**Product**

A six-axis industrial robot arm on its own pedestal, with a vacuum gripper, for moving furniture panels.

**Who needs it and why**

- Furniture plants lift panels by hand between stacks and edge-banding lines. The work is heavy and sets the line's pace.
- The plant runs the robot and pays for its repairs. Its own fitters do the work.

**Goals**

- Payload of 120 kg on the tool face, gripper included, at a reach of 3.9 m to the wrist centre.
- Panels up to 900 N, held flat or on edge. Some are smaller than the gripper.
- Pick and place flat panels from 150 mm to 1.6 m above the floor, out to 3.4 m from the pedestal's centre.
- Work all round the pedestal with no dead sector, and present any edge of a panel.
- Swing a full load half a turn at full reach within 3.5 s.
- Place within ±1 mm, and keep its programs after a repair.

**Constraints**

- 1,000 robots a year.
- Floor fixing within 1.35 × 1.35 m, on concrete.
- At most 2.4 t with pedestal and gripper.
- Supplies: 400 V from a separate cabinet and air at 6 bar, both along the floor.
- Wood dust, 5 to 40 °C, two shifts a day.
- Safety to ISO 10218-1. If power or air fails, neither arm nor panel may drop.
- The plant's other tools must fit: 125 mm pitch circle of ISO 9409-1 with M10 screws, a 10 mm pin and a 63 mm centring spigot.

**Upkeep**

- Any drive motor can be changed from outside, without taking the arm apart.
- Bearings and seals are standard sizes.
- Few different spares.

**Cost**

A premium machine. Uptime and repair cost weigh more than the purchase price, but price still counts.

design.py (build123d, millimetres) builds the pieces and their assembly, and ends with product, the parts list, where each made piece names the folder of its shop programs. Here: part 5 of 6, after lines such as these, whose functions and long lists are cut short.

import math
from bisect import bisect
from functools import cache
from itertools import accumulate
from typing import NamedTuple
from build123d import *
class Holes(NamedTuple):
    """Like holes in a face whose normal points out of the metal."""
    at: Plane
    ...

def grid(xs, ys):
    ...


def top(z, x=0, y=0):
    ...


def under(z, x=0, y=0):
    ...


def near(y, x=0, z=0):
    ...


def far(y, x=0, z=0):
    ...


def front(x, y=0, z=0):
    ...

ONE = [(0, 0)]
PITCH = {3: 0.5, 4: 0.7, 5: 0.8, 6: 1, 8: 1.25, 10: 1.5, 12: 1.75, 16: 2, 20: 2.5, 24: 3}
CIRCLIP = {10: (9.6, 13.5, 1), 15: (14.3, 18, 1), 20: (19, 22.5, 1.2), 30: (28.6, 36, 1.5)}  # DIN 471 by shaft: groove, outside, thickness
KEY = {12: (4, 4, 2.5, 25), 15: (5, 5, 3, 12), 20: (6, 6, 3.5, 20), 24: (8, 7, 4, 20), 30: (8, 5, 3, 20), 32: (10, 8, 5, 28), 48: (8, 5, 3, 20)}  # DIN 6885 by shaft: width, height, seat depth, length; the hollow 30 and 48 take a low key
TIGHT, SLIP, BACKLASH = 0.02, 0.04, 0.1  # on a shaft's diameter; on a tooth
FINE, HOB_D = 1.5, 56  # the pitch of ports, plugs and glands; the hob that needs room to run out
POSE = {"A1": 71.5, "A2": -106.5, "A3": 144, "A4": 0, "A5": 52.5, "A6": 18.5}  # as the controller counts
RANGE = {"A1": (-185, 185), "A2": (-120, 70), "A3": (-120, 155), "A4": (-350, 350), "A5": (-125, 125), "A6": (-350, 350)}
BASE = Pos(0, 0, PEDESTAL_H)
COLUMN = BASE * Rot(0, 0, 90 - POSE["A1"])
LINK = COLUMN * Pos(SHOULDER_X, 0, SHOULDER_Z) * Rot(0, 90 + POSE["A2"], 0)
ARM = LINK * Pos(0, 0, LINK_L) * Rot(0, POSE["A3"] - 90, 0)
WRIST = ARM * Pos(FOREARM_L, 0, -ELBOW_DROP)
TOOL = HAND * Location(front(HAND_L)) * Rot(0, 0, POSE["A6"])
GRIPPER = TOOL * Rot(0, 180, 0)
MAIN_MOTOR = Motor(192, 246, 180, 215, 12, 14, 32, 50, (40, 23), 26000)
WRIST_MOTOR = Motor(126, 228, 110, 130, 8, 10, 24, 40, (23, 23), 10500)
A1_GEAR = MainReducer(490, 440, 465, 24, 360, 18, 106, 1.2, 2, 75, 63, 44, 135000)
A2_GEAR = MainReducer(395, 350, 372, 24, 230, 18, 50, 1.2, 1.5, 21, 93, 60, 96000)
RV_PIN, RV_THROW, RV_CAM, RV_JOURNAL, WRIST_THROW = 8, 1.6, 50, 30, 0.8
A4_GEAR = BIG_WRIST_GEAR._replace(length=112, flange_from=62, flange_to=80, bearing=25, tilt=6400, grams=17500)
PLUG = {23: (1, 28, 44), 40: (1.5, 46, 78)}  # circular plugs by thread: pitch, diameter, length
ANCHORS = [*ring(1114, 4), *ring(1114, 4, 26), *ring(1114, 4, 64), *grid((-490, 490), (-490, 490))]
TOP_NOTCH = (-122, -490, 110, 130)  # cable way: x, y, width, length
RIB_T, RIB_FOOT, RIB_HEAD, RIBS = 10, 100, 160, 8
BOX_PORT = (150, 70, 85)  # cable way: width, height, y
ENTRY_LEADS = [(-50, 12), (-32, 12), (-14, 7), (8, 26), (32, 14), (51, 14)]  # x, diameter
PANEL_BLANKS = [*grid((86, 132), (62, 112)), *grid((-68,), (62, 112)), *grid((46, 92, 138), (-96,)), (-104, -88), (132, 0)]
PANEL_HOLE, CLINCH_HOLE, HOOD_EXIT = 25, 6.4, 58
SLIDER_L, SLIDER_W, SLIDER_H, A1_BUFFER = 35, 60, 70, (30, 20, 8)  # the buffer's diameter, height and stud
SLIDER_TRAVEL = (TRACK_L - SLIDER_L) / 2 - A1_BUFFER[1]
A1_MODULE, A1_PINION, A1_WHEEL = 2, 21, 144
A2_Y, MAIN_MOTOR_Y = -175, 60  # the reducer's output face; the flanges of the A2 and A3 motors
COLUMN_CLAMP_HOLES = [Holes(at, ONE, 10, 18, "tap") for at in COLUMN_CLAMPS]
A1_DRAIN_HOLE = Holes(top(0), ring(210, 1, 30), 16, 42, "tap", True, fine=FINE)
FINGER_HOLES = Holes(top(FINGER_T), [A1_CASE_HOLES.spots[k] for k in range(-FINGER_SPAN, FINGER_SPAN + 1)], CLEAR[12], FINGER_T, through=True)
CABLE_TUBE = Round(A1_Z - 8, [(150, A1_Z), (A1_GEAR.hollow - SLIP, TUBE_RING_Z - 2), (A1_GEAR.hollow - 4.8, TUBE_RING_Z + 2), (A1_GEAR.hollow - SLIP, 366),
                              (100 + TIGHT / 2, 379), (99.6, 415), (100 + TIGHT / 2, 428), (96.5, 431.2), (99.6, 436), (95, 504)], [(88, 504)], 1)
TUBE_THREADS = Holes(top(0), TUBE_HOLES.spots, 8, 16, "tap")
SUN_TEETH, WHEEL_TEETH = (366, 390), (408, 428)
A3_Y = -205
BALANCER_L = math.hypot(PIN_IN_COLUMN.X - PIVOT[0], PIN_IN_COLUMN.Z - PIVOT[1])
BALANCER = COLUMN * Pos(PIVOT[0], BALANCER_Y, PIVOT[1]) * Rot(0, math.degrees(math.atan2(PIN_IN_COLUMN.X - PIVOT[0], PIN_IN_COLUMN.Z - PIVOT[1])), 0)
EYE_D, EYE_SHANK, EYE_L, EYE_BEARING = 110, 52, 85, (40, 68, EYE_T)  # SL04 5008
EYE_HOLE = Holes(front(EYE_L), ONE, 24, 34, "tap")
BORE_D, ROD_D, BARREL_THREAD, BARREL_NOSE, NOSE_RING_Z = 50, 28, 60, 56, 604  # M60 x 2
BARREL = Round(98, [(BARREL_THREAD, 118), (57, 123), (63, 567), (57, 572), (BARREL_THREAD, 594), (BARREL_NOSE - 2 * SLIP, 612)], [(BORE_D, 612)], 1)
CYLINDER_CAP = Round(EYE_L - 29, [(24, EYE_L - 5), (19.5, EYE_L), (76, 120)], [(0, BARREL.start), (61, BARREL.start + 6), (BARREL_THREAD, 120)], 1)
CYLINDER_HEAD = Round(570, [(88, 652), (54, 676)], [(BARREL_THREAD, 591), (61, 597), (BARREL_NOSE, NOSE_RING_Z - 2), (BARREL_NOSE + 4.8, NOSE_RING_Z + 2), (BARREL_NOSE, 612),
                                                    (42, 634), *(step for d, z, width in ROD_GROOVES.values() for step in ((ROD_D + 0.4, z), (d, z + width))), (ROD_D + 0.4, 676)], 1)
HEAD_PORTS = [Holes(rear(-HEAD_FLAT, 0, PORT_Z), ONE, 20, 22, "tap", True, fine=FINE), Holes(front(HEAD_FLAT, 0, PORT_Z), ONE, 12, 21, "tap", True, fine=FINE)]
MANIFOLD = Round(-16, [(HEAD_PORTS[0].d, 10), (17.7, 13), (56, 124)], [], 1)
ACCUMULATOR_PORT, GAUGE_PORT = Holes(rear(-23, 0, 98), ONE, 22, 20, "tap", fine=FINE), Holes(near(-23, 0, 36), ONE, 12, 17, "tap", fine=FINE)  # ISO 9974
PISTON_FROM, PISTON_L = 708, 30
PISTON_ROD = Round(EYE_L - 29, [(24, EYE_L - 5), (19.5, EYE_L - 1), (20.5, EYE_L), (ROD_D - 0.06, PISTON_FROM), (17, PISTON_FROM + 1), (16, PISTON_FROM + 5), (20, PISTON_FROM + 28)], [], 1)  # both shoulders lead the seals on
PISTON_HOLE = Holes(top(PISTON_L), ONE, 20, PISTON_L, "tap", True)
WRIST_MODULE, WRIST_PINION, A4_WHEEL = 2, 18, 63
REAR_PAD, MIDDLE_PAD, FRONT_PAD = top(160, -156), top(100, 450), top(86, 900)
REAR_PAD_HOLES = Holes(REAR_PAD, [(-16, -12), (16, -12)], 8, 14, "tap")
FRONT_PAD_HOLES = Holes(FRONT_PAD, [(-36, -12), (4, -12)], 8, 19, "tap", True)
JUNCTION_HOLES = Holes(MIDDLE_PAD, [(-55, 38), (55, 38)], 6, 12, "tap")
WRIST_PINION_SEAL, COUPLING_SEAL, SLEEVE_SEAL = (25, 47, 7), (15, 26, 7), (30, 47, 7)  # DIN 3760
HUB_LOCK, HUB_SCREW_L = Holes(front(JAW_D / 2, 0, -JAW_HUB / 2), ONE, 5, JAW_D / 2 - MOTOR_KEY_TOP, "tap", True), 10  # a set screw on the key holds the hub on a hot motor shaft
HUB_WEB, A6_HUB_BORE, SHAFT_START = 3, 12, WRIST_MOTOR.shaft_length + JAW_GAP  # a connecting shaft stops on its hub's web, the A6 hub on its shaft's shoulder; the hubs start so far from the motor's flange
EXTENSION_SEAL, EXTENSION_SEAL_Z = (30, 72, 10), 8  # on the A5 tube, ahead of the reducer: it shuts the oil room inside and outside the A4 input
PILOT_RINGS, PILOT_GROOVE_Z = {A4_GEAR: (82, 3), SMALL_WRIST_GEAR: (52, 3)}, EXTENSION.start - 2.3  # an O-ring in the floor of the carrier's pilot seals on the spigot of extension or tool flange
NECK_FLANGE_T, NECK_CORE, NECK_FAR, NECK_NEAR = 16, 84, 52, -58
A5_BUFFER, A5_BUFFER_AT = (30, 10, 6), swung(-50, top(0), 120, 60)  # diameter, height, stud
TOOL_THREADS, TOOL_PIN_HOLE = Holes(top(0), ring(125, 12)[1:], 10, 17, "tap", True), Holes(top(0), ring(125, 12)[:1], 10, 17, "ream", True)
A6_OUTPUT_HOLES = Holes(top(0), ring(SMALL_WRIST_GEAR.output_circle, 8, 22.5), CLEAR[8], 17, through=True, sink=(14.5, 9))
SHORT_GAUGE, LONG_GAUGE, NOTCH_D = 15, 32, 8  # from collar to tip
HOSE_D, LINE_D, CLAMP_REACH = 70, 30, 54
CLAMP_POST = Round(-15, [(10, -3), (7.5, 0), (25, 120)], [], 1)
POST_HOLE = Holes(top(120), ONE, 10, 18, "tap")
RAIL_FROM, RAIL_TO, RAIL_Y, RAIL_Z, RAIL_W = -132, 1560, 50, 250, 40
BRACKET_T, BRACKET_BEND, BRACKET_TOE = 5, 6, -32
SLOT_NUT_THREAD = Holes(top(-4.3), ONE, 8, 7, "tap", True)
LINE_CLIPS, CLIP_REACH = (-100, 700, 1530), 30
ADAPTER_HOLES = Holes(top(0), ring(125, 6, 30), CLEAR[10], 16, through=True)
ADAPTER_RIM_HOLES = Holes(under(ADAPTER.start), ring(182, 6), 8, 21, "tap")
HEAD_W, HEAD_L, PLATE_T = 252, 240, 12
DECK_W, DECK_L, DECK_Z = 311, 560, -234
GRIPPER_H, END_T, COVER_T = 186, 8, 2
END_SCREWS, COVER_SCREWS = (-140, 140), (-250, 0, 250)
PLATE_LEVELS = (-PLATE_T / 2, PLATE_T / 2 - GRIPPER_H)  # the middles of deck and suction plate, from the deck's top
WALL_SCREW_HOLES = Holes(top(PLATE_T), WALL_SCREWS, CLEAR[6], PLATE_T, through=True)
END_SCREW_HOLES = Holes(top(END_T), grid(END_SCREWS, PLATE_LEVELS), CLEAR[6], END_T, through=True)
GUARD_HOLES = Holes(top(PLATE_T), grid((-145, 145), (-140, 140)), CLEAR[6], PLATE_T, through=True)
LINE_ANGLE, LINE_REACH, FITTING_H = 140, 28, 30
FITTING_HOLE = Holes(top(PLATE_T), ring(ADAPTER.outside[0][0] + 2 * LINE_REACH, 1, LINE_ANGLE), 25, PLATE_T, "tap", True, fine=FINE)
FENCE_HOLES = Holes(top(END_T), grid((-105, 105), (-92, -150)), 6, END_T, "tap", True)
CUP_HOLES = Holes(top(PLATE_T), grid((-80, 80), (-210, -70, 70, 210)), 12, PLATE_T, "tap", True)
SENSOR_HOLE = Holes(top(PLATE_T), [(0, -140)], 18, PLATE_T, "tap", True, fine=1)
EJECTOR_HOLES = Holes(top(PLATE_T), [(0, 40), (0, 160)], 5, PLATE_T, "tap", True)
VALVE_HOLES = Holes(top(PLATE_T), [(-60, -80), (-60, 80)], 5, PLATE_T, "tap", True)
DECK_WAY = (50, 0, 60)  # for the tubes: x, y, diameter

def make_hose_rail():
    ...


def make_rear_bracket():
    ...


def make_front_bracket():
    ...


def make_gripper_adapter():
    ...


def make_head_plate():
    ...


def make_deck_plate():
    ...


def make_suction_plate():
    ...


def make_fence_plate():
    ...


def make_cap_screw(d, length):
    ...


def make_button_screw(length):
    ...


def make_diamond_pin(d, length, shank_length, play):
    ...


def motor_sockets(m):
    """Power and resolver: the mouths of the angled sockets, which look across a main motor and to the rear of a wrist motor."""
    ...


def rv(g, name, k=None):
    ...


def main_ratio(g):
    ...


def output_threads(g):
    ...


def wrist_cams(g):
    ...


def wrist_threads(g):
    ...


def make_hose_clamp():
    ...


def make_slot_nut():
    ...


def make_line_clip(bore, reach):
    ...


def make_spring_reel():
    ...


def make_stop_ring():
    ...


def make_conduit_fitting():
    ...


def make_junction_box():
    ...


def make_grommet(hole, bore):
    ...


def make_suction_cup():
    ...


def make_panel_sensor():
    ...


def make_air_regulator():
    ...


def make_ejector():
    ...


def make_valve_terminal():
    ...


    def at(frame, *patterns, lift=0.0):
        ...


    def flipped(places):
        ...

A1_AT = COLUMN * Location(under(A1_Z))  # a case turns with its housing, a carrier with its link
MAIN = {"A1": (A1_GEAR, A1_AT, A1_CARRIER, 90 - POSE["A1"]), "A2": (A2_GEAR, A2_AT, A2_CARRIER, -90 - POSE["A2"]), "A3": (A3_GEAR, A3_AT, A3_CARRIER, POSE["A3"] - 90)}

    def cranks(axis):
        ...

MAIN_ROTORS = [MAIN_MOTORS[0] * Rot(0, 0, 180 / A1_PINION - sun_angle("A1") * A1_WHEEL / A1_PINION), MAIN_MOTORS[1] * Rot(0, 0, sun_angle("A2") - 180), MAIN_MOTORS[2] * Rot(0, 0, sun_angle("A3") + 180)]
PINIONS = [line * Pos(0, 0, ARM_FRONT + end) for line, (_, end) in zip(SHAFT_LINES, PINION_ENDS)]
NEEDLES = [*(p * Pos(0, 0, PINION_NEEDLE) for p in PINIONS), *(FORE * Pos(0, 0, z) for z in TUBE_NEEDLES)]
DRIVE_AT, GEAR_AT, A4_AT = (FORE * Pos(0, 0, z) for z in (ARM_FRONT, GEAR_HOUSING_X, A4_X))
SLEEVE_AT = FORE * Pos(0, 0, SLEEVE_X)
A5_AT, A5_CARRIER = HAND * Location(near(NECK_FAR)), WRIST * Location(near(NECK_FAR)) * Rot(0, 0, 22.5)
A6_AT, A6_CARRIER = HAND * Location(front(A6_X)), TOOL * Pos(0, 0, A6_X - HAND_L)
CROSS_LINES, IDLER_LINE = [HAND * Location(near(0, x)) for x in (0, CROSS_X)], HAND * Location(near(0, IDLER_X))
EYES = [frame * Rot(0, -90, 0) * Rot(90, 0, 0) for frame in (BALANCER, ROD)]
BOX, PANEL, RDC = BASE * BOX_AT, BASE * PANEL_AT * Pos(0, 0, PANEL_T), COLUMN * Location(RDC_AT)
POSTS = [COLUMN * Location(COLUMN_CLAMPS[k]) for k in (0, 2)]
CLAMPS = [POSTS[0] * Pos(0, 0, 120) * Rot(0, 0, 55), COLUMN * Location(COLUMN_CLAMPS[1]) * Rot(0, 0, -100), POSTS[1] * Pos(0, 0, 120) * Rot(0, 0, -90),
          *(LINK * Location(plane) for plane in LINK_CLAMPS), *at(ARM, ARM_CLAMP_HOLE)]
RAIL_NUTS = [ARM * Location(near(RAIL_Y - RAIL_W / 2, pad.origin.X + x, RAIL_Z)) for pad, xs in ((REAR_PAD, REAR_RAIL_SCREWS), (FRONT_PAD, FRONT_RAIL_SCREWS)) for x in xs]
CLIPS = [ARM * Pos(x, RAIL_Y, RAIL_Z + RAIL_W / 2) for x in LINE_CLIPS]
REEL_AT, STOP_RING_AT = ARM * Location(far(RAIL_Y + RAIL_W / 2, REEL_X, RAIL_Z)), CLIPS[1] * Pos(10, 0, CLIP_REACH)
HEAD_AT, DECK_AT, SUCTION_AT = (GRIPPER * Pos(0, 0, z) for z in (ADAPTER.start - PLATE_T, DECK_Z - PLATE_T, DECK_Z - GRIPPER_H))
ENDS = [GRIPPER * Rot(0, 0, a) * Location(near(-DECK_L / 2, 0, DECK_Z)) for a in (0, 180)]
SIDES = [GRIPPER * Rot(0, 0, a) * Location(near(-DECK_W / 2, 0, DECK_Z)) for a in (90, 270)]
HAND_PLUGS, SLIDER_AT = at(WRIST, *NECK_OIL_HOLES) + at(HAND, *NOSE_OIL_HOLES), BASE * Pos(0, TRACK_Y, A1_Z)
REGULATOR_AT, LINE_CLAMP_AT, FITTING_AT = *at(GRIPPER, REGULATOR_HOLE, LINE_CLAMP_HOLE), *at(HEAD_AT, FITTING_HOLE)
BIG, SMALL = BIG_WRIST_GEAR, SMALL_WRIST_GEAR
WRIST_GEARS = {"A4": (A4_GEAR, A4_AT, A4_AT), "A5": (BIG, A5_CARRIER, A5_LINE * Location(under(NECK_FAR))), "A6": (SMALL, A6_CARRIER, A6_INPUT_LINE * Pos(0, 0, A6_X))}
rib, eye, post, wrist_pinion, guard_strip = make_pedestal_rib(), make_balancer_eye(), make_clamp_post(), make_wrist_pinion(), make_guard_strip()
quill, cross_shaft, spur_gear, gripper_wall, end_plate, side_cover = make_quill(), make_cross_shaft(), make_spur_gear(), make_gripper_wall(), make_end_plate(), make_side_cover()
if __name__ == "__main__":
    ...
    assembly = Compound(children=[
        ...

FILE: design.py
        *[p * make_cap_screw(8, 20) for p in at(TOOL, A6_OUTPUT_HOLES, lift=-A6_OUTPUT_HOLES.sink[1])],  # A6 output screw

        *[p * post for p in POSTS],  # Clamp post
        *[p * make_hose_clamp() for p in CLAMPS],  # Hose clamp
        ARM * Location(MIDDLE_PAD) * make_junction_box(),  # Junction box-1
        *[p * make_cap_screw(6, 14) for p in at(ARM, JUNCTION_HOLES, lift=4)],  # Junction screw
        ARM * Location(REAR_PAD) * make_rear_bracket(),  # Rear bracket-1
        ARM * Location(FRONT_PAD) * make_front_bracket(),  # Front bracket-1
        *[p * make_cap_screw(8, 16) for p in at(ARM, REAR_PAD_HOLES, FRONT_PAD_HOLES, lift=BRACKET_T)],  # Bracket screw
        ARM * Location(front(0, RAIL_Y, RAIL_Z)) * make_hose_rail(),  # Hose rail-1
        *[p * make_slot_nut() for p in [*RAIL_NUTS, *CLIPS, REEL_AT]],  # Slot nut
        *[p * Pos(0, 0, BRACKET_T) * make_cap_screw(8, 16) for p in RAIL_NUTS],  # Rail screw
        *[p * make_line_clip(LINE_D + 4, CLIP_REACH) for p in CLIPS],  # Line clip
        REEL_AT * make_spring_reel(),  # Spring reel-1
        STOP_RING_AT * make_stop_ring(),  # Stop ring-1
        LINE_CLAMP_AT * make_line_clip(LINE_D, LINE_REACH),  # Line clamp-1
        FITTING_AT * make_conduit_fitting(),  # Conduit fitting-1

        GRIPPER * make_gripper_adapter(),  # Gripper adapter-1
        *[p * make_diamond_pin(10, 24, 12, SLIP) for p in at(TOOL, TOOL_PIN_HOLE, lift=-12)],  # Tool pin
        *[p * make_cap_screw(10, 30) for p in flipped(at(GRIPPER, ADAPTER_HOLES, lift=-ADAPTER_HOLES.depth))],  # Adapter screw
        REGULATOR_AT * make_air_regulator(),  # Air regulator-1
        HEAD_AT * make_head_plate(),  # Head plate-1
        *[p * make_cap_screw(8, 30) for p in at(GRIPPER, ADAPTER_RIM_HOLES, lift=PLATE_T)],  # Head plate screw
        *[GRIPPER * Rot(0, 0, a) * Location(near(PLATE_T - HEAD_L / 2, 0, DECK_Z)) * gripper_wall for a in (0, 180)],  # Gripper wall
        *[p * make_cap_screw(6, 25) for p in at(HEAD_AT, WALL_SCREW_HOLES)],  # Upper wall screw
        *[p * make_cap_screw(6, 25) for p in flipped(at(DECK_AT, WALL_SCREW_HOLES, lift=-PLATE_T))],  # Lower wall screw
        DECK_AT * make_deck_plate(),  # Deck plate-1
        DECK_AT * Pos(*DECK_WAY[:2], PLATE_T) * make_grommet(DECK_WAY[2], DECK_WAY[2] - 8),  # Deck grommet-1
        DECK_AT * Pos(0, 0, PLATE_T) * make_valve_terminal(),  # Valve terminal-1
        *[p * make_cap_screw(5, 30) for p in at(DECK_AT, VALVE_HOLES, lift=20)],  # Valve screw
        SUCTION_AT * make_suction_plate(),  # Suction plate-1
        *[SUCTION_AT * Pos(x, 0, 0) * guard_strip for x, _ in GUARD_HOLES.spots[::2]],  # Guard strip
        *[p * make_cap_screw(6, 25) for p in at(SUCTION_AT, GUARD_HOLES)],  # Guard screw
        SUCTION_AT * Pos(0, 0, PLATE_T) * make_ejector(),  # Ejector-1
        *[p * make_cap_screw(5, 16) for p in at(SUCTION_AT, EJECTOR_HOLES, lift=6)],  # Ejector screw
        *[p * make_suction_cup() for p in at(SUCTION_AT, CUP_HOLES, lift=-PLATE_T)],  # Suction cup
        *[p * make_panel_sensor() for p in at(SUCTION_AT, SENSOR_HOLE)],  # Panel sensor
        *[p * end_plate for p in ENDS],  # End plate
        *[p * make_cap_screw(6, 20) for frame in ENDS for p in at(frame, END_SCREW_HOLES)],  # End screw
        ENDS[0] * Pos(0, 0, END_T) * make_fence_plate(),  # Fence plate-1
        *[p * make_cap_screw(6, 16) for p in at(ENDS[0], FENCE_HOLES, lift=END_T)],  # Fence screw
        *[p * side_cover for p in SIDES],  # Side cover
        *[p * Pos(x, y, COVER_T) * make_button_screw(10) for p in SIDES for x, y in grid(COVER_SCREWS, PLATE_LEVELS)],  # Side cover screw
    ])

    # ------------------------------------------------------------ pieces: name, count, what it is

    IRON, CAST_ALUMINIUM, ALUMINIUM, PLATE, SHEET = "ductile iron", "aluminium A356", "aluminium 6061-T6", "structural steel S355", "steel DC01"
    GEAR_STEEL, SHAFT_STEEL, ALLOY_STEEL = "case-hardening steel 16MnCr5", "steel C45", "alloy steel 42CrMo4"
    WHITE, BLACK, GREY = "#f2f1ec paint", "black paint", "#3c3e40 paint"

    def made(material, finish, threads=()):
        return {"material": material, "finish": finish, **({"threads": threads} if threads else {})}

    def bought(name, material="steel", finish="steel", grams=None, threads=()):
        return {"bought": name, **made(material, finish, threads), **({"grams": round(grams)} if grams else {})}

    def standard(name, finish="blackened steel"):
        return {"bought": name, "finish": finish}

    def cap_screw(d, length, finish="blackened steel"):
        return standard(f"ISO4762 M{d}x{length}", finish)

    def thread(d, start, end, pitch=None, male=True):
        return [{"male": male, "d": d, "pitch": pitch or PITCH[d], "from": [0, 0, start], "to": [0, 0, end]}]

    def tapped(*patterns):
        return [{"male": False, "d": h.d, "pitch": h.pitch, "from": list(p.position), "to": list((p * Pos(0, 0, -h.depth)).position)} for h in patterns for p in h.places()]

    def rubber(name, compound="NBR"):
        return bought(name, f"rubber {compound}", "black rubber")

    def clip(name):
        return {**bought(name, "spring steel"), "flexible": True}

    def gland(insert):
        return bought(f"cable gland M25 x 1.5 {insert}", "brass", "chrome", 45, thread(PANEL_HOLE, 0, -8, FINE))

    def motor_plug(size, rating):
        return bought(f"keyed circular plug M{size}, {rating}", "zinc", "zinc steel", {23: 90, 40: 380}[size], thread(size, 0, -10, PLUG[size][0]))

    def bearing(name, count, title):
        return [(f"{name} {part}", count, bought(title)) for part in ("inner", "outer")]

    def motor(name, m, title):
        sockets = [t for s, size in zip(motor_sockets(m), m.plugs) for t in tapped(Holes(s, ONE, size, 12, fine=PLUG[size][0]))]
        shaft = tapped(Holes(top(m.shaft_length), ONE, 8, 28))
        parts = (("housing", 3, "aluminium", BLACK, 0.25, sockets), ("stator", 3, "steel", "copper", 0.42, ()), ("rotor", 3, "steel", "steel", 0.2, shaft),
                 ("brake", 3, "steel", "blackened steel", 0.1, ()), ("resolver", 3, "steel", "copper", 0.01, ()), ("bearing", 6, "steel", "steel", 0.01, ()))
        return [(f"{name} {part}", count, bought(title, material, finish, share * m.grams, threads)) for part, count, material, finish, share, threads in parts]

    def main_reducer(axis):
        g = MAIN[axis][0]
        title = f"cycloidal reducer with main bearing, flange {g.flange}, {main_ratio(g):.0f}:1"
        parts = (("reducer case", 1, WHITE, 0.16, ()), ("reducer carrier", 1, "steel", 0.45, tapped(output_threads(g), *([TUBE_THREADS, A1_DRAIN_HOLE] if g is A1_GEAR else []))),
                 ("crankshaft", 3, "steel", 0.032, ()), ("cycloid disc", 2, "steel", 0.125, ()), ("main bearing inner", 2, "steel", 0.011, ()), ("main bearing outer", 2, "steel", 0.011, ()))
        return [*((f"{axis} {part}", count, bought(title, "steel", finish, share * g.grams, threads)) for part, count, finish, share, threads in parts),
                (f"{axis} output seal", 1, rubber(title)), (f"{axis} O-ring", 1, rubber(f"ORING {g.body - 5}x3"))]

    def wrist_reducer(name, g):
        title = f"compact cycloidal reducer with paired main bearings for {g.tilt} Nm of tilt, flange {g.flange}, {-g.ratio}:1"
        parts = (("case", 1, WHITE, 0.29, ()), ("carrier", 1, "steel", 0.35, tapped(wrist_threads(g))), ("eccentric", 1, "steel", 0.07, ()), ("disc", 2, "steel", 0.117, ()),
                 ("bearing inner", 2, "steel", 0.013, ()), ("bearing outer", 2, "steel", 0.013, ()))
        return [*((f"{name} {part}", count, bought(title, "steel", finish, share * g.grams, threads)) for part, count, finish, share, threads in parts), (f"{name} seal", 1, rubber(title))]

    # Screws are class 10.9 and torqued; those that turn, and the piston, get thread locker. The flat joints of gear rooms and
    # of the resolver lid get liquid sealant. All gear rooms run in oil, and hubs are warmed to go on. None of these is a piece
    PIECES = [
        ("Floor plate", 1, made(PLATE, GREY)), ("Pedestal tube", 1, made(PLATE, GREY)), ("Pedestal rib", RIBS, made(PLATE, GREY)), ("Top plate", 1, made(PLATE, GREY)),
        ("Anchor", len(ANCHORS), bought("bonded floor anchor M20 with nut and washer", finish="zinc steel")),
        ("Notched skin", 1, made(SHEET, WHITE)), ("Plain skin", 1, made(SHEET, WHITE)), ("Skin screw", 6, standard("ISO7380 M5x12", "zinc steel")),
        ("Base frame", 1, made(IRON, BLACK)), ("Foot pin", 1, standard("ISO2338 20x60", "steel")), ("Diamond pin", 1, bought("diamond dowel pin 20 x 60, shank m6 and head g6, hardened and ground")),
        ("Foot washer", 8, standard("ISO7089 M24", "zinc steel")), ("Foot bolt", 8, standard("ISO4017 M24x65", "zinc steel")),
        ("Stop slider", 1, made(PLATE, "blackened steel")), ("Stop cover", 1, made(PLATE, BLACK)), ("Stop cover screw", 4, cap_screw(8, 16, "zinc steel")),
        ("Stop finger", 1, made(PLATE, "zinc steel")), ("Finger screw", len(FINGER_HOLES.spots), cap_screw(12, 80, "zinc steel")),
        ("A1 buffer", 2, bought("stop buffer 30 x 20 with stud M8", "rubber", "black rubber", threads=thread(8, 0, -12))),
        ("Panel gasket", 1, made("rubber EPDM", "black rubber")), ("Entry grommet", 1, rubber("slit cable entry grommet 140 x 60 for six leads")),
        ("Connector box", 1, made(SHEET, BLACK)), ("Box screw", 4, cap_screw(8, 16)), ("Clinch nut", 6, standard("CLINCH M5", "zinc steel")),
        ("Connector panel", 1, made(SHEET, GREY)), ("Panel screw", 6, standard("ISO7380 M5x12", "zinc steel")), ("Socket screw", 12, cap_screw(4, 8, "zinc steel")),
        *((name, 1, bought("modular heavy-duty connector 24 B, 690 V 100 A, nine poles and earth, socket and latched hood", "aluminium", "grey paint", 450)) for name in ("Motor socket", "Motor cable plug")),
        *((name, 1, bought("modular heavy-duty connector 10 B, 690 V 36 A, nine poles, brakes and earth, socket and latched hood", "aluminium", BLACK, 240)) for name in ("Wrist socket", "Wrist cable plug")),
        *((name, 1, bought("heavy-duty connector 10 B, 24 V and data, socket and latched hood", "aluminium", "grey paint", 220)) for name in ("Data socket", "Data cable plug")),
        ("Blanking cap", len(PANEL_BLANKS), bought("blanking cap 25", "rubber EPDM", "light grey rubber")), ("Panel gland", 3, gland("for 9 to 16")),
        ("Earth lug", 2, bought("ring cable lug DIN 46234 M8", "copper", "tin")), ("Earth screw", 2, cap_screw(8, 12, "zinc steel")),
        ("Panel earth lug", 1, bought("ring cable lug DIN 46234 M4", "copper", "tin")), ("Panel earth screw", 1, cap_screw(4, 5, "zinc steel")),
        *main_reducer("A1"), ("A1 case screw", A1_GEAR.case_screws - len(FINGER_HOLES.spots), cap_screw(12, 60, "zinc steel")), ("A1 output screw", 18, cap_screw(16, 50)),
        ("Cable tube", 1, made(SHAFT_STEEL, "steel")), ("Tube screw", 4, cap_screw(8, 20)), ("Centre wheel", 1, made(GEAR_STEEL, "steel")), *bearing("Centre bearing", 2, "ball bearing 61820 C3"),
        ("Centre spacer", 1, made(PLATE, "steel")), ("Tube circlip", 1, clip("circlip DIN 471 100 x 3")), ("Tube seal", 1, rubber("shaft seal DIN 3760 95 x 120 x 12")),
        ("Tube grommet", 2, rubber("cable grommet 88 x 80")), ("Column grommet", 1, rubber("conduit grommet 60 x 40")),
        ("Filler plug", 1, bought("breather plug with dipstick, taper M16 x 1.5", "brass", "brass", threads=thread(16, 2, -12, FINE))),
        ("Rotating column", 1, made(IRON, WHITE, tapped(*COLUMN_CLAMP_HOLES))),
        *motor("Main motor", MAIN_MOTOR, "AC servomotor 400 V 6 kW, 32 Nm at stall and 96 at peak, 5500 rpm at most, with resolver and 24 V 60 Nm holding brake"), ("Main motor screw", 12, cap_screw(12, 35)),
        ("Main motor plug", 3, motor_plug(40, "630 V, 70 A steady and 100 A for 10 s")), ("Wrist motor plug", 3, motor_plug(23, "630 V 30 A")),
        *((f"{name} motor resolver plug", 3, motor_plug(23, "12 signal poles")) for name in ("Main", "Wrist")),
        *((f"{axis} pinion", 1, made(GEAR_STEEL, "steel")) for axis in MAIN), ("A1 pinion screw", 1, cap_screw(8, 60)), ("A2 pinion screw", 1, cap_screw(8, 65)), ("A3 pinion screw", 1, cap_screw(8, 120)),
        ("Pinion seal", 3, rubber("shaft seal DIN 3760 48 x 62 x 8", "FKM")), ("Oil plug", 7, bought("magnetic taper plug DIN 906 M16 x 1.5", threads=thread(16, -4, -16, FINE))),
        ("Sealing washer", 3, bought("sealing washer DIN 7603 A 8 x 14", "copper", "copper")), ("Bore cap", 2, rubber("end cap seal 50 x 8")), ("Tube O-ring", 1, rubber("ORING 101x3")),
        ("Hand oil plug", 4, bought("magnetic taper plug DIN 906 M10 x 1", threads=thread(10, -2.5, -10, 1))),
        *((f"{name} mastering gauge", count, bought(f"mastering gauge cartridge M8 x {reach} with pin and cap", threads=thread(8, 0.5, 3 - reach))) for name, count, reach in (("Long", 4, LONG_GAUGE), ("Short", 2, SHORT_GAUGE))),
        *((name, 1, made(ALUMINIUM, "aluminium")) for name in ("Long gauge bracket", "Gauge bracket")), ("Gauge dowel", 4, standard("ISO2338 4x16", "steel")), ("Gauge bracket screw", 4, cap_screw(5, 20, "zinc steel")),
        ("Resolver box", 1, made(CAST_ALUMINIUM, BLACK)), ("Resolver box screw", 2, cap_screw(8, 20)), ("Resolver board", 1, made("FR4", "green")), ("Board screw", 4, cap_screw(3, 8)),
        ("Resolver lid", 1, made("aluminium 5052-H32", BLACK)), ("Lid screw", 4, cap_screw(4, 12)), ("Resolver gland", 1, gland("with a slit insert for four cables")),
        *main_reducer("A2"), ("A2 case screw", 24, cap_screw(12, 60, "zinc steel")), ("A2 output screw", 18, cap_screw(16, 55, "zinc steel")), ("Link arm", 1, made(IRON, WHITE)),
        ("Buffer", 4, bought("stop buffer 38 x 26 with stud M10", "rubber", "black rubber", threads=thread(10, 0, -12))),
        ("Harness clip", 1, bought("lined conduit clamp 40 with stand-off and stud M8", finish="blackened steel", threads=thread(8, 0, -11.5))),
        ("Pivot stud", 1, made(ALLOY_STEEL, "steel")), ("Pivot retainer", 1, made(PLATE, "zinc steel")), ("Retainer screw", 2, cap_screw(8, 20)),
        ("Balancer eye", 2, made(SHAFT_STEEL, BLACK, tapped(EYE_HOLE))), *bearing("Eye bearing", 2, "cylindrical roller bearing SL04 5008"),

        ("Cylinder cap", 1, made(SHAFT_STEEL, BLACK, thread(24, CYLINDER_CAP.start, EYE_L - 5) + thread(BARREL_THREAD, BARREL.start + 6, 120, 2, False))),
        ("Cylinder barrel", 1, made(PLATE, BLACK, thread(BARREL_THREAD, BARREL.start, 118, 2) + thread(BARREL_THREAD, BARREL.outside[3][1], BARREL.outside[4][1], 2))),
        ("Cylinder head", 1, made(PLATE, BLACK, thread(BARREL_THREAD, CYLINDER_HEAD.start, CYLINDER_HEAD.inside[0][1], 2, False) + tapped(*HEAD_PORTS))),
        ("Rod step seal", 1, bought("rod step seal ISO 7425-2 28 x 38.7 x 4.2, 400 bar", "TPU", "blue plastic")), ("Rod seal", 1, bought("rod U-cup seal 28 x 36 x 5.8, 400 bar", "TPU", "blue plastic")),
        ("Rod wiper", 1, bought("rod wiper 28 x 36 x 4.8", "TPU", "blue plastic")), ("Piston seal", 1, bought("piston U-cup seal 50 x 40 for a groove 9 wide, 400 bar", "TPU", "blue plastic")),
        *((name, 1, bought("split snap-in guide ring ISO 10766, 9.5 x 2.5, bronze-filled", "PTFE", "brown plastic")) for name in ("Rod guide band", "Piston guide band")),
        ("Barrel seal", 1, rubber("ORING 55.5x3")), ("Rod end seal", 1, rubber("ORING 27.5x2")), ("Back-up ring", 1, bought("endless back-up ring 28 x 31 x 1.4, 95 Shore, 400 bar", "TPU", "blue plastic")),
        ("Rod bellows", 1, rubber("vented disc bellows 62 x 32, 60 to 580 long, cuffs 54 and 28", "CR")),
        ("Bellows clip", 1, bought("hose clip, single ear, 58 x 7", "stainless steel 304")), ("Rod clip", 1, bought("hose clip, single ear, 32 x 7", "stainless steel 304")), ("Lock screw", 4, standard("ISO4026 M6x8")),
        ("Manifold", 1, made(PLATE, BLACK, thread(20, MANIFOLD.start, MANIFOLD.outside[0][1], FINE) + tapped(ACCUMULATOR_PORT, GAUGE_PORT))),
        ("Manifold nut", 1, bought("sealing lock nut M20 x 1.5, 400 bar", finish="blackened steel", threads=thread(20, 0, 9, FINE, False))),
        ("Accumulator", 1, bought("nitrogen accumulator 3.5 l, 300 bar, with rupture disc and sealed stud M22 x 1.5", "steel", BLACK, 11000, thread(22, 0, -14, FINE))),
        ("Pressure gauge", 1, bought("pressure gauge 400 bar, sealed stud M12 x 1.5", "brass", "chrome", 150, thread(12, 0, -12, FINE))),
        ("Filling valve", 1, bought("filling valve 400 bar, sealed stud M12 x 1.5", "steel", BLACK, 700, thread(12, 0, -12, FINE))),
        ("Piston rod", 1, made(ALLOY_STEEL, "chrome", thread(24, PISTON_ROD.start, EYE_L - 5) + thread(20, PISTON_FROM + 5, PISTON_FROM + 28))), ("Piston", 1, made(IRON, "steel", tapped(PISTON_HOLE))),
        ("Rod pin", 1, made(ALLOY_STEEL, "steel")), ("Rod pin screw", 1, cap_screw(10, 120)),
        *main_reducer("A3"), ("A3 case screw", 24, cap_screw(12, 50, "zinc steel")), ("A3 output screw", 18, cap_screw(16, 55, "zinc steel")),
        ("Arm housing", 1, made(IRON, WHITE)), ("Arm grommet", 1, rubber("cable grommet 40 x 30")),
        *motor("Wrist motor", WRIST_MOTOR, "AC servomotor 400 V 2.5 kW, 8 Nm at stall and 24 at peak, 7200 rpm at most, with resolver and 24 V 10 Nm holding brake"), ("Wrist motor screw", 12, cap_screw(8, 25)),
        *((name, count, bought(f"jaw coupling hub size 24, keyed bore {bore}, with puller threads", "aluminium", "aluminium", threads=threads))
          for name, count, bore, threads in (("Motor hub", 3, f"{WRIST_MOTOR.shaft} and a cross thread M5", tapped(HUB_LOCK)), ("Shaft hub", 2, "20 and a stop web", ()), ("A6 shaft hub", 1, A6_HUB_BORE, ()))),
        ("Hub screw", 3, standard(f"ISO4026 M{HUB_LOCK.d}x{HUB_SCREW_L}")),
        ("Coupling spider", 3, bought("backlash-free coupling spider size 24, 98 Shore, 60 Nm", "TPU", "red plastic")), ("Pinion coupling", 2, bought("sleeve coupling with a keyed bore 20 and a sliding involute spline 20 x 1")),
        *((name, 1, made(SHAFT_STEEL, "steel")) for name in ("A4 connecting shaft", "A5 connecting shaft")),
        ("Wrist pinion", 2, made(GEAR_STEEL, "steel")), *bearing("Pinion bearing", 4, "sealed ball bearing 6004-2RS C3"),
        ("Pinion circlip", 2, clip("circlip DIN 471 20 x 1.2")), *((name, 4, bought("needle bearing HK 1512")) for name in ("Needle cup", "Needle cage")),
        *((name, count, clip(f"circlip DIN 471 {d} x {CIRCLIP[d][2]}")) for name, count, d in (("A5 tube circlip", 2, 30), ("A6 shaft circlip", 1, 15), ("Spur circlip", 2, 15), ("Idler pin circlip", 1, 10))),
        ("Idler circlip", 1, clip("circlip DIN 472 30 x 1.2")), ("Spur spacer", 2, bought("spacer ring 15 x 21 x 3")), ("A5 shim", 2, bought("shim ring 30 x 38 x 0.5")), ("A6 shim", 4, bought("shim ring DIN 988 15 x 21 x 0.5")),
        *bearing("Steady bearing", 2, "sealed ball bearing 61905-2RS C3"), *bearing("Shaft bearing", 1, "sealed ball bearing 61802-2RS C3"),
        ("Thrust bearing", 1, bought("needle thrust cage AXK 1528")), ("Thrust washer", 2, bought("hardened and ground bearing washer LS 1528")),
        *((name, count, rubber("shaft seal DIN 3760 {} x {} x {}".format(*size), "FKM"))
          for name, count, size in (("Wrist pinion seal", 2, WRIST_PINION_SEAL), ("Coupling seal", 1, COUPLING_SEAL), ("Sleeve seal", 1, SLEEVE_SEAL), ("Extension seal", 1, EXTENSION_SEAL))),
        ("Motor spacer", 1, made(ALUMINIUM, "aluminium")), ("Spacer screw", 4, cap_screw(8, 60)), ("Tie screw", 2, cap_screw(8, 80)),
        *((name, count, bought("parallel key DIN 6885 {0} x {1} x {3}".format(*KEY[d])))
          for name, count, d in (("Shaft key", 4, 20), ("A6 hub key", 1, A6_HUB_BORE), ("Eccentric key", 2, 48), ("A5 key", 3, 30), ("A6 key", 7, 15))),
        ("Drive housing", 1, made(ALUMINIUM, WHITE)), ("Gear housing", 1, made(ALUMINIUM, WHITE)), ("Wrist dowel", 2, standard("ISO2338 8x20", "steel")), ("Wrist bolt", 8, cap_screw(10, 220)),
        ("Wrist diamond pin", 2, bought("diamond dowel pin 8 x 20, shank p6 and head 7.96, hardened and ground")),
        ("A4 wheel", 1, made(GEAR_STEEL, "steel")), ("A5 wheel", 1, made(GEAR_STEEL, "steel")), *bearing("Wheel bearing", 1, "ball bearing 61908 C3"),
        *wrist_reducer("A4 reducer", A4_GEAR), *wrist_reducer("Wrist reducer", BIG), *((f"{name} O-ring", 1, rubber(f"ORING {BIG.body - 3.5}x2")) for name in ("A4", "Wrist")),
        ("Pilot O-ring", 1, rubber("ORING {}x{}".format(*PILOT_RINGS[A4_GEAR]))), ("A4 case screw", 12, cap_screw(8, 35, "zinc steel")), ("A4 output screw", 8, cap_screw(10, 45)),
        ("A4 output washer", 8, standard("ISO7089 M10")), ("A5 case washer", 12, standard("ISO7089 M8", "zinc steel")),
        ("Wrist extension", 1, made(CAST_ALUMINIUM, WHITE)), ("Wrist neck", 1, made(IRON, WHITE)), ("Neck screw", 16, cap_screw(8, 35, "zinc steel")),
        ("Bearing sleeve", 1, made(ALUMINIUM, "aluminium")), ("Sleeve screw", 4, cap_screw(5, 16)), *bearing("Tube bearing", 2, "sealed ball bearing 6006-2RS C3"),
        *((name, 1, made(ALLOY_STEEL, "steel")) for name in ("A5 tube", "A5 input shaft", "A6 input shaft", "Idler pin", "Tool flange")), ("A6 shaft", 1, made(SHAFT_STEEL, "steel")), ("Cross shaft", 2, made(ALLOY_STEEL, "steel")),
        ("A5 bevel gear", 2, bought("hardened mitre gear m2.5, 32 teeth")), ("A6 bevel gear", 4, bought("hardened mitre gear m2, 20 teeth")),
        ("Quill", 2, made(SHAFT_STEEL, "steel")), ("Quill screw", 8, cap_screw(5, 40)), *bearing("Cross bearing", 4, "ball bearing 6002 C3"),
        ("Spur gear", 2, made(GEAR_STEEL, "steel")), ("Idler gear", 1, made(GEAR_STEEL, "steel")), *bearing("Idler bearing", 1, "ball bearing 6200 C3"),
        ("Swing frame", 1, made(CAST_ALUMINIUM, WHITE)), *bearing("Cheek bearing", 1, "ball bearing 61814"), ("Cheek seal", 1, rubber("shaft seal DIN 3760 70 x 90 x 10")),
        ("A5 buffer", 2, bought("polyurethane stop buffer 30 x 10, 95 Shore, with stud M6", "TPU", "black plastic", threads=thread(A5_BUFFER[2], 0, -12))),
        ("A5 output screw", 8, cap_screw(10, 90)), ("Round cover", 1, made(CAST_ALUMINIUM, WHITE)), ("A5 case screw", 12, cap_screw(8, 70, "zinc steel")),
        ("Oval cover", 1, made(CAST_ALUMINIUM, WHITE)), ("Oval cover screw", 8, cap_screw(5, 16, "zinc steel")),
        *wrist_reducer("A6 reducer", SMALL), ("A6 O-ring", 1, rubber(f"ORING {SMALL.body - 3.5}x2")), ("A6 case screw", 12, cap_screw(6, 25, "zinc steel")), ("A6 output screw", 8, cap_screw(8, 20)),
        ("Flange O-ring", 1, rubber("ORING {}x{}".format(*PILOT_RINGS[SMALL]))),
        ("Clamp post", 2, made(SHAFT_STEEL, "blackened steel", thread(10, CLAMP_POST.start, -3) + tapped(POST_HOLE))),
        ("Hose clamp", 6, bought("split hose clamp 70 that swivels on its stud M10", "PA6", "black plastic", threads=thread(10, 0, -14))),
        ("Junction box", 1, bought("harness junction box with plugs for A3 to A6 and the tool", "aluminium", BLACK, 900)), ("Junction screw", 2, cap_screw(6, 14)),
        *((name, 1, made(PLATE, WHITE)) for name in ("Rear bracket", "Front bracket")), ("Bracket screw", 4, cap_screw(8, 16)), ("Hose rail", 1, made("aluminium 6063-T6", "aluminium")),
        ("Slot nut", 8, bought("slot nut 8, M8", finish="zinc steel", threads=tapped(SLOT_NUT_THREAD))), ("Rail screw", 4, cap_screw(8, 16)),
        ("Line clip", 3, bought("slide-through conduit guide 34 with stud M8", "PA6", "black plastic", threads=thread(8, 0, -11.5))),
        ("Spring reel", 1, bought("spring retractor reel 30 N, cord 1.5 m, with stud M8", "PA6", "black plastic", 450, thread(8, 0, -11.5))),
        ("Stop ring", 1, bought("split clamp ring for ribbed conduit 30, with cord eye", "PA6", "black plastic")),
        ("Line clamp", 1, bought("lined conduit clamp 30 with stud M8", finish="blackened steel", threads=thread(8, 0, -11.5))),
        ("Conduit fitting", 1, bought("straight fitting for ribbed conduit 30, M25 x 1.5", "PA6", "black plastic", threads=thread(FITTING_HOLE.d, 0, -11, FINE))),
        *((name, count, made(ALUMINIUM, "aluminium")) for name, count in (("Gripper adapter", 1), ("Head plate", 1), ("Gripper wall", 2), ("Deck plate", 1), ("Suction plate", 1))),
        ("End plate", 2, made(ALUMINIUM, WHITE)), ("Fence plate", 1, made(ALUMINIUM, WHITE)), ("Side cover", 2, made("aluminium 5052-H32", WHITE)),
        ("Tool pin", 1, bought("diamond dowel pin 10 x 24, shank p6 and head 9.96, hardened and ground")), ("Adapter screw", 6, cap_screw(10, 30)), ("Head plate screw", 6, cap_screw(8, 30)),
        ("Upper wall screw", 6, cap_screw(6, 25)), ("Lower wall screw", 6, cap_screw(6, 25)), ("End screw", 8, cap_screw(6, 20)), ("Fence screw", 4, cap_screw(6, 16)),
        ("Side cover screw", 12, standard("ISO7380 M5x10", "zinc steel")), ("Valve screw", 2, cap_screw(5, 30)), ("Ejector screw", 2, cap_screw(5, 16)),
        ("Valve terminal", 1, bought("valve terminal 24 V, its valves keep their position without current: air valve, eight vacuum valves with blow-off, vacuum switch and sensor input", "aluminium", "dark grey plastic", 1100)),
        ("Ejector", 1, bought("vacuum ejector 6 bar with check valve and silencer", "aluminium", "aluminium", 600)),
        ("Suction cup", len(CUP_HOLES.spots), bought("bellows suction cup 125 with stem M12", "rubber NBR", "black rubber", 300, thread(12, 0, 22))),
        ("Air regulator", 1, bought("air pressure regulator 10 bar with stud M8", "aluminium", "aluminium", 180, thread(8, 0, -12))),
        ("Guard strip", 2, made(ALUMINIUM, "aluminium")), ("Guard screw", 4, cap_screw(6, 25)),
        ("Panel sensor", 1, bought("diffuse optical sensor M18 x 1, 24 V, 100 mm", "brass", "chrome", 60, thread(18, 0, -PLATE_T, 1))), ("Deck grommet", 1, rubber("cable grommet 60 x 52")),
    ]
    COUNT = {name: count for name, count, _ in PIECES}

    def copies(*names):
        """A name stands for all its copies, (name, k, n) for the kth of n equal shares of them."""
        shares = [(name, 1, 1) if isinstance(name, str) else name for name in names]
        return [f"{name}-{i + 1}" for name, k, n in shares for i in range((k - 1) * COUNT[name] // n, k * COUNT[name] // n)]

    def some(name, *numbers):
        return [f"{name}-{k}" for k in numbers]

    def motor_fixed(name, k):
        return copies(*((f"{name} {part}", k, 3) for part in ("housing", "stator", "brake", "resolver", "bearing")))

    def motor_mounted(name, k):
        return motor_fixed(name, k) + copies(*((f"{name} {part}", k, 3) for part in ("screw", "plug", "resolver plug")))

    def case_side(axis):
        return copies(*(f"{axis} {part}" for part in ("reducer case", "main bearing outer", "output seal", "O-ring", "case screw")))

    def carrier_side(axis):
        return copies(*(f"{axis} {part}" for part in ("reducer carrier", "main bearing inner", "output screw")))

    def wrist_case_side(name):
        return copies(*(f"{name} {part}" for part in ("reducer case", "reducer bearing outer", "reducer seal", "O-ring")))

    def wrist_carrier_side(name):
        return copies(*(f"{name} {part}" for part in ("reducer carrier", "reducer bearing inner")))

    def shaft_line(k):
        parts = ("Shaft hub", "Pinion coupling", "Shaft key", "Wrist pinion", "Pinion bearing inner", "Pinion circlip", "Steady bearing inner")
        return [f"Wrist motor rotor-{k}", f"Motor hub-{k}", f"Hub screw-{k}", f"Coupling spider-{k}", f"A{k + 3} connecting shaft-1", *copies(*((name, k, 2) for name in parts))]

    # ------------------------------------------------------------ bodies and joins

    BODIES = {
        "base": copies("Floor plate", "Base frame"), "stop slider": copies("Stop slider"),
        "column": case_side("A1") + case_side("A2") + motor_mounted("Main motor", 1) + motor_mounted("Main motor", 2) + some("Pinion seal", 1, 2) + some("Oil plug", 2, 3)
        + copies("Rotating column", "Tube seal", "Filler plug", "Column grommet", "Stop finger", "Finger screw",
                 "Resolver box", "Resolver box screw", "Resolver board", "Board screw", "Resolver lid", "Lid screw", "Resolver gland",
                 "Pivot stud", "Pivot retainer", "Retainer screw", ("Eye bearing inner", 1, 2), "Clamp post", ("Hose clamp", 1, 2)),
        "link arm": carrier_side("A2") + carrier_side("A3") + some("Hose clamp", 4, 5) + some("Long mastering gauge", 2, 3) + ["Earth lug-2", "Earth screw-2"]
        + copies("Link arm", "Bore cap", "Harness clip", ("Buffer", 1, 2), "Rod pin", "Rod pin screw", ("Eye bearing inner", 2, 2)),
        "arm": case_side("A3") + motor_mounted("Main motor", 3) + [c for k in (1, 2, 3) for c in motor_mounted("Wrist motor", k)] + wrist_case_side("A4")
        + some("Oil plug", 4, 5, 6, 7) + some("Needle cup", 1, 2) + ["Pinion seal-3", "Hose clamp-6", "Needle cage-1", "Long mastering gauge-4"]
        + copies("Arm housing", "Arm grommet", "Wrist pinion seal", "Coupling seal", "Long gauge bracket", ("Gauge dowel", 1, 2), ("Gauge bracket screw", 1, 2),
                 ("Buffer", 2, 2), "Pinion bearing outer", "Drive housing", "Gear housing", "Wrist dowel", "Wrist diamond pin", "Wrist bolt", "Wheel bearing outer", "A4 case screw",
                 "Tie screw", "Motor spacer", "Spacer screw", "Steady bearing outer", "Junction box", "Junction screw", "Rear bracket", "Front bracket", "Bracket screw", "Hose rail", "Slot nut", "Rail screw", "Line clip",
                 "Spring reel", "Stop ring"),
        "forearm": wrist_carrier_side("A4") + wrist_carrier_side("Wrist")
        + copies("A4 output screw", "Wrist extension", "Extension seal", "Pilot O-ring", "Wrist neck", "Neck screw", "Bearing sleeve", "Sleeve screw", "Tube bearing outer", "A5 output screw",
                 ("Quill", 1, 2), ("Quill screw", 1, 2), ("Cross bearing outer", 1, 2), "Cheek bearing inner", "A4 output washer", "Sleeve seal", ("Hand oil plug", 1, 2)),
        "hand": wrist_case_side("Wrist") + wrist_case_side("A6") + copies("Short mastering gauge", "Gauge bracket", ("Gauge dowel", 2, 2), ("Gauge bracket screw", 2, 2), ("Hand oil plug", 2, 2))
        + copies("Swing frame", "A5 buffer", "Cheek bearing outer", "Cheek seal", "Round cover", "A5 case screw", "Oval cover", "Oval cover screw", "A6 case screw",
                 ("Quill", 2, 2), ("Quill screw", 2, 2), ("Cross bearing outer", 2, 2), "Idler pin", "Idler bearing inner", "Idler pin circlip", "A5 case washer"),
        "gripper": wrist_carrier_side("A6")
        + copies("Tool flange", "Flange O-ring", "A6 output screw", "Gripper adapter", "Tool pin", "Adapter screw", "Head plate", "Head plate screw", "Gripper wall", "Upper wall screw", "Lower wall screw", "Deck plate", "Valve terminal",
                 "Deck grommet", "Valve screw", "Suction plate", "Ejector", "Ejector screw", "Suction cup", "Panel sensor", "End plate", "End screw", "Fence plate", "Fence screw", "Side cover", "Side cover screw",
                 "Air regulator", "Guard strip", "Guard screw", "Line clamp", "Conduit fitting"),
        "cylinder": copies(("Balancer eye", 1, 2), ("Eye bearing outer", 1, 2), "Cylinder cap", "Cylinder barrel", "Cylinder head", "Rod seal", "Barrel seal", "Rod bellows", "Bellows clip",
                           "Rod guide band", "Rod step seal", "Rod wiper", "Manifold", "Manifold nut", "Accumulator", "Pressure gauge", "Filling valve") + some("Lock screw", 1, 2, 3),
        "rod": copies(("Balancer eye", 2, 2), ("Eye bearing outer", 2, 2), "Piston rod", "Piston", "Piston seal", "Piston guide band", "Rod end seal", "Back-up ring", "Rod clip") + ["Lock screw-4"],
        "centre wheel": copies("Centre wheel", "Centre bearing outer"),
        **{f"{axis} rotor": [f"Main motor rotor-{k}", f"{axis} pinion-1", f"Sealing washer-{k}", f"{axis} pinion screw-1"] for k, axis in enumerate(MAIN, 1)},
        **{f"{axis} crank {k}": [f"{axis} crankshaft-{k}"] for axis in MAIN for k in (1, 2, 3)},
        **{f"{axis} disc {k}": [f"{axis} cycloid disc-{k}"] for axis in MAIN for k in (1, 2)},
        **{f"{axis} disc {k}": [c] for (axis, k), c in zip(grid(WRIST_GEARS, (1, 2)), copies("A4 reducer disc", "Wrist reducer disc", "A6 reducer disc"))},
        "A4 rotor": shaft_line(1), "A4 input": ["A4 wheel-1", "A4 reducer eccentric-1", "Eccentric key-1"],
        "A5 rotor": shaft_line(2), "A5 cage": ["Needle cage-2"],
        "A5 tube": copies("A5 wheel", "Wheel bearing inner", "A5 tube", "Tube bearing inner", "Shaft bearing outer", ("Needle cup", 2, 2), "A5 tube circlip")
        + ["A5 bevel gear-1", "A5 shim-1", "A5 key-1", "A5 key-2", "Needle cage-4", "Thrust washer-1"],
        "A5 input": ["A5 input shaft-1", "A5 bevel gear-2", "A5 shim-2", "A5 key-3", "Wrist reducer eccentric-1", "Eccentric key-2"],
        "A6 rotor": ["Wrist motor rotor-3", "Motor hub-3", "Hub screw-3", "Coupling spider-3", "A6 shaft hub-1", "A6 hub key-1", "A6 shaft-1", "A6 bevel gear-1", "A6 key-1",
                     "Shaft bearing inner-1", "Thrust bearing-1", "Thrust washer-2", "A6 shim-1", "A6 shaft circlip-1"],
        "A6 cage": ["Needle cage-3"],
        **{f"cross shaft {k}": [f"A6 bevel gear-{k + 1}", f"A6 shim-{k + 1}", *some("A6 key", 2 * k, 2 * k + 1)]
           + copies(*((name, k, 2) for name in ("Cross shaft", "Cross bearing inner", "Spur spacer", "Spur gear", "Spur circlip"))) for k in (1, 2)},
        "idler": copies("Idler gear", "Idler bearing outer", "Idler circlip"),
        "A6 input": ["A6 input shaft-1", "A6 bevel gear-4", "A6 shim-4", "A6 key-6", "A6 key-7", "A6 reducer eccentric-1"],
    }

    PRESSED = {  # a copy, and what is pressed on or into it
        "Top plate-1": copies("Foot pin", "Diamond pin"), "Connector box-1": copies("Clinch nut", "Entry grommet"), "Connector panel-1": copies("Blanking cap"),
        "Cable tube-1": copies("Centre bearing inner", "Tube grommet"), "Centre wheel-1": copies("Centre bearing outer"),
        "Rotating column-1": ["Tube seal-1", "Pinion seal-1", "Pinion seal-2", "Pivot stud-1", "Column grommet-1"], "Pivot stud-1": ["Eye bearing inner-1"], "Cylinder head-1": ["Rod bellows-1"],
        "Arm housing-1": ["Pinion seal-3", "Arm grommet-1"], "Drive housing-1": copies("Pinion bearing outer", "Wrist pinion seal", "Coupling seal", "Wrist dowel", "Wrist diamond pin"),
        "Gear housing-1": some("Needle cup", 1, 2) + some("Gauge dowel", 1, 2),
        "A4 wheel-1": ["A4 reducer eccentric-1"], "Wrist extension-1": ["Extension seal-1"], "A5 wheel-1": ["Wheel bearing inner-1"], "Bearing sleeve-1": copies("Tube bearing outer", "Sleeve seal"),
        "A5 tube-1": ["A5 wheel-1", "A5 bevel gear-1", *copies(("Needle cup", 2, 2), "Tube bearing inner")], "A5 input shaft-1": ["A5 bevel gear-2", "Wrist reducer eccentric-1"],
        "A6 shaft-1": ["Shaft bearing inner-1", "A6 bevel gear-1", "A6 shaft hub-1"], "Motor hub-3": ["Wrist motor rotor-3"], "A6 input shaft-1": ["A6 bevel gear-4", "A6 reducer eccentric-1"],
        "Swing frame-1": ["Cheek bearing outer-1", "Cheek seal-1", "Idler pin-1", *some("Gauge dowel", 3, 4)], "Idler gear-1": ["Idler bearing outer-1"],
        "Tool flange-1": ["Tool pin-1"], "Deck plate-1": ["Deck grommet-1"], "A2 reducer carrier-1": ["Bore cap-1"], "A3 reducer carrier-1": ["Bore cap-2"],
    }
    for k in (1, 2):
        PRESSED |= {f"Balancer eye-{k}": [f"Eye bearing outer-{k}"], f"Motor hub-{k}": [f"Wrist motor rotor-{k}"], f"A{k + 3} connecting shaft-1": [f"Shaft hub-{k}", f"Pinion coupling-{k}", f"Steady bearing inner-{k}"],
                    f"Wrist pinion-{k}": copies(("Pinion bearing inner", k, 2)),
                    f"Cross shaft-{k}": [f"A6 bevel gear-{k + 1}", *copies(("Spur gear", k, 2), ("Cross bearing inner", k, 2))]}
    JOINS = [*([part, seat, "press"] for seat, parts in PRESSED.items() for part in parts), *(["Pedestal tube-1", c, "weld"] for c in copies("Floor plate", "Top plate", "Pedestal rib")),
             *([r, c, "weld"] for r in copies("Pedestal rib") for c in copies("Floor plate", "Top plate")), *([c, "Rod bellows-1", "clamp"] for c in copies("Bellows clip", "Rod clip")),
             ["Rod guide band-1", "Cylinder head-1", "snap"], ["Piston guide band-1", "Piston-1", "snap"]]

    # ------------------------------------------------------------ joints and gearing

    def spot(frame, *point):
        return [round(v, 4) for v in (frame * Pos(*point) if point else frame).position]

    def way(frame, direction=(0, 0, 1)):
        return [round(v, 8) for v in (frame * Pos(*direction)).position - frame.position]

    def hinge(moves, on, frame, name=None, **more):
        return {"name": name or moves, "type": "hinge", "on": on, "moves": moves, "at": spot(frame), "axis": way(frame), **more}

    def geared(follows, drive, ratio, *between, **more):
        return {"follows": follows, "drive": drive, "ratio": ratio, "between": list(between), **more}

    CHAIN = ["base", "column", "link arm", "arm", "forearm", "hand", "gripper"]
    AXES = dict(zip(POSE, (A1_AT, LINK * Location(far(A2_Y)), ARM * Location(far(A3_Y)), A4_AT, WRIST * Location(far(NECK_FAR)), A6_AT)))
    STROKE = [BARREL.start + PISTON_FROM + PISTON_L - BALANCER_L, BARREL.outside[-1][1] + PISTON_FROM - BALANCER_L]
    JOINTS = [hinge(moves, on, frame, axis, range=[end - POSE[axis] for end in RANGE[axis]]) for (axis, frame), on, moves in zip(AXES.items(), CHAIN, CHAIN[1:])]
    JOINTS += [hinge("cylinder", "column", EYES[0]), {**hinge("rod", "cylinder", BALANCER, range=STROKE), "type": "slide"}, hinge("centre wheel", "base", BASE * Location(under(SUN_TEETH[1])))]
    JOINTS += [{**hinge("stop slider", "base", SLIDER_AT * Location(front(0, 0, SLIDER_H / 2)), range=[-SLIDER_TRAVEL, SLIDER_TRAVEL]), "type": "slide"}]
    COUPLES = []
    for (axis, (g, *_)), sense, carrier, housing, rotor in zip(MAIN.items(), (1, 1, -1), ("base", "link arm", "link arm"), ("column", "column", "arm"), MAIN_ROTORS):
        JOINTS += [hinge(f"{axis} crank {k}", carrier, p * Pos(0, 0, rv(g, "discs", 1))) for k, p in enumerate(cranks(axis), 1)]
        JOINTS += [hinge(f"{axis} disc {k + 1}", f"{axis} crank 1", cranks(axis)[0] * Pos(throw, 0, rv(g, "discs", k) - 10)) for k, throw in enumerate((RV_THROW, -RV_THROW))]
        JOINTS += [hinge(f"{axis} rotor", housing, rotor)]
        COUPLES += [geared(f"{axis} disc {k}", axis, -sense * g.pins, f"{axis} cycloid disc-{k}", "A2 reducer carrier-1" if g is A2_GEAR else f"{axis} reducer case-1", unit=True) for k in (1, 2)]
        COUPLES += [geared(f"{axis} crank {k}", f"{axis} disc 1", -1, f"{axis} crankshaft-{k}", f"{axis} cycloid disc-1", unit=True) for k in (1, 2, 3)]
        if g is A1_GEAR:
            COUPLES += [geared("centre wheel", "A1 crank 1", -g.spur / g.sun, "Centre wheel-1", "A1 crankshaft-1"),
                        geared("A1 rotor", "centre wheel", -A1_WHEEL / A1_PINION * main_ratio(g) / (main_ratio(g) - 1), "A1 pinion-1", "Centre wheel-1")]
        else:
            COUPLES += [geared(f"{axis} rotor", f"{axis} crank 1", -main_ratio(g) / g.pins, f"{axis} pinion-1", f"{axis} crankshaft-1")]
    JOINTS += [hinge("A4 input", "arm", A4_AT), hinge("A4 rotor", "arm", PINIONS[0]), hinge("A5 input", "forearm", A5_CARRIER), hinge("A5 tube", "forearm", SLEEVE_AT),
               hinge("A5 cage", "arm", NEEDLES[1]), hinge("A5 rotor", "A5 cage", NEEDLES[1]), hinge("A6 input", "hand", A6_AT), hinge("cross shaft 2", "hand", CROSS_LINES[1]),
               hinge("idler", "hand", IDLER_LINE), hinge("cross shaft 1", "hand", CROSS_LINES[0]), hinge("A6 cage", "A5 tube", NEEDLES[2]), hinge("A6 rotor", "A6 cage", NEEDLES[2])]
    for (axis, (g, _, eccentric)), output in zip(WRIST_GEARS.items(), ("A4 reducer carrier-1", "Wrist reducer case-1", "A6 reducer carrier-1")):
        JOINTS += [hinge(f"{axis} disc {k}", f"{axis} input", eccentric * Pos(*cam)) for k, cam in enumerate(wrist_cams(g), 1)]
        COUPLES += [geared(f"{axis} disc {k}", axis, 1 - g.ratio, *BODIES[f"{axis} disc {k}"], output, unit=True) for k in (1, 2)]
    WRIST_STAGE = -A4_WHEEL / WRIST_PINION
    COUPLES += [geared("A4 input", "A4", A4_GEAR.ratio, "A4 reducer eccentric-1", "A4 reducer carrier-1", unit=True), geared("A4 rotor", "A4 input", WRIST_STAGE, "Wrist pinion-1", "A4 wheel-1"),
                geared("A5 input", "A5 disc 1", -1, "Wrist reducer eccentric-1", "Wrist reducer disc-1", unit=True), geared("A5 tube", "A5 input", -1, "A5 bevel gear-1", "A5 bevel gear-2"),
                geared("A5 cage", "A4", WRIST_STAGE, "Wrist pinion-2", "A5 wheel-1"), geared("A5 rotor", "A5 tube", WRIST_STAGE, "Wrist pinion-2", "A5 wheel-1"),
                geared("A6 input", "A6", SMALL.ratio, "A6 reducer eccentric-1", "A6 reducer carrier-1", unit=True), geared("cross shaft 2", "A6 input", -1, "A6 bevel gear-3", "A6 bevel gear-4"),
                geared("idler", "cross shaft 2", -1, "Idler gear-1", "Spur gear-2"), geared("cross shaft 1", "idler", -1, "Spur gear-1", "Idler gear-1"),
                geared("A6 cage", "A5", BIG.ratio - 2, "A6 bevel gear-1", "A6 bevel gear-2"), geared("A6 rotor", "cross shaft 1", 1, "A6 bevel gear-1", "A6 bevel gear-2")]
    RATINGS = {"A1": (3900, 9000, 120), "A2": (7000, 17500, 115), "A3": (4900, 12250, 112), "A4": (1000, 2000, 179), "A5": (1000, 2000, 172), "A6": (600, 1200, 220)}  # N m rated and peak; degrees a second
    DRIVES = [{"joint": axis, "by": [f"{name} stator-{k}", f"{name} rotor-{k}"], "rated": rated, "peak": peak, "speed": speed, "brake": True}
              for (axis, (rated, peak, speed)), (name, k) in zip(RATINGS.items(), grid(("Main motor", "Wrist motor"), (1, 2, 3)))]
    DRIVES[4]["with"], DRIVES[5]["with"] = "A4", "A5"  # the A6 motor turns with A4 as well

    # ------------------------------------------------------------ cables

    def cable(d, finish, *legs):
        """Each leg is a body, a frame and the points in that frame."""
        points = [(body, (frame * Pos(*p)).position) for body, frame, *places in legs for p in places]
        steps = [(b - a).normalized() for (_, a), (_, b) in zip(points, points[1:])]
        ways = [(a + b).normalized() for a, b in zip([steps[0], *steps], [*steps, steps[-1]])]
        return {"d": d, "finish": finish, "through": [[body, [round(v, 2) for v in p], [round(v, 4) for v in w]] for (body, p), w in zip(points, ways)]}

    def plug(body, place, m, k):
        length = PLUG[m.plugs[k]][2]
        return body, place * Location(motor_sockets(m)[k]), (0, 0, length + 22), (0, 0, length)

    def clamp(body, k, sense=1):
        return body, CLAMPS[k], (0, -25 * sense, CLAMP_REACH), (0, 25 * sense, CLAMP_REACH)

    def from_floor(x, y):
        """Out of the floor sleeve behind the door, round between ribs and skin, and up to the top plate's notch."""
        return [("base", Pos(x / 4, x / 2 - 5, y - 11), *FLOOR_SLEEVE[1::-1]), ("base", Pos(0, 0, 150 - x), (160, -455, -30), (0, -494, 40)),
                ("base", Pos(TOP_NOTCH[0] + x, TOP_NOTCH[1] + y), (0, 15, 420), (0, 15, 720), (0, 10, 850))]

    def into_hood(connector):
        x, y, _, length = connector
        return [(x, y - length / 2 - off, HOOD_EXIT) for off in (60, 24)]

    def up_a1(lead, x, y):
        """From its hole in the connector box's grommet through the base frame and the hollow of A1."""
        across = ENTRY_LEADS[lead][0]
        return [("base", BOX, (across, BOX_PORT[2], 16), (across, BOX_PORT[2], -40)), ("base", BASE, ((x + across) / 2, y - 130, 70 - y)), ("column", COLUMN, (x, y, 180), (x, y, 230), (x, y, 460), (x, y, CABLE_TUBE.outside[-1][1] + 14))]
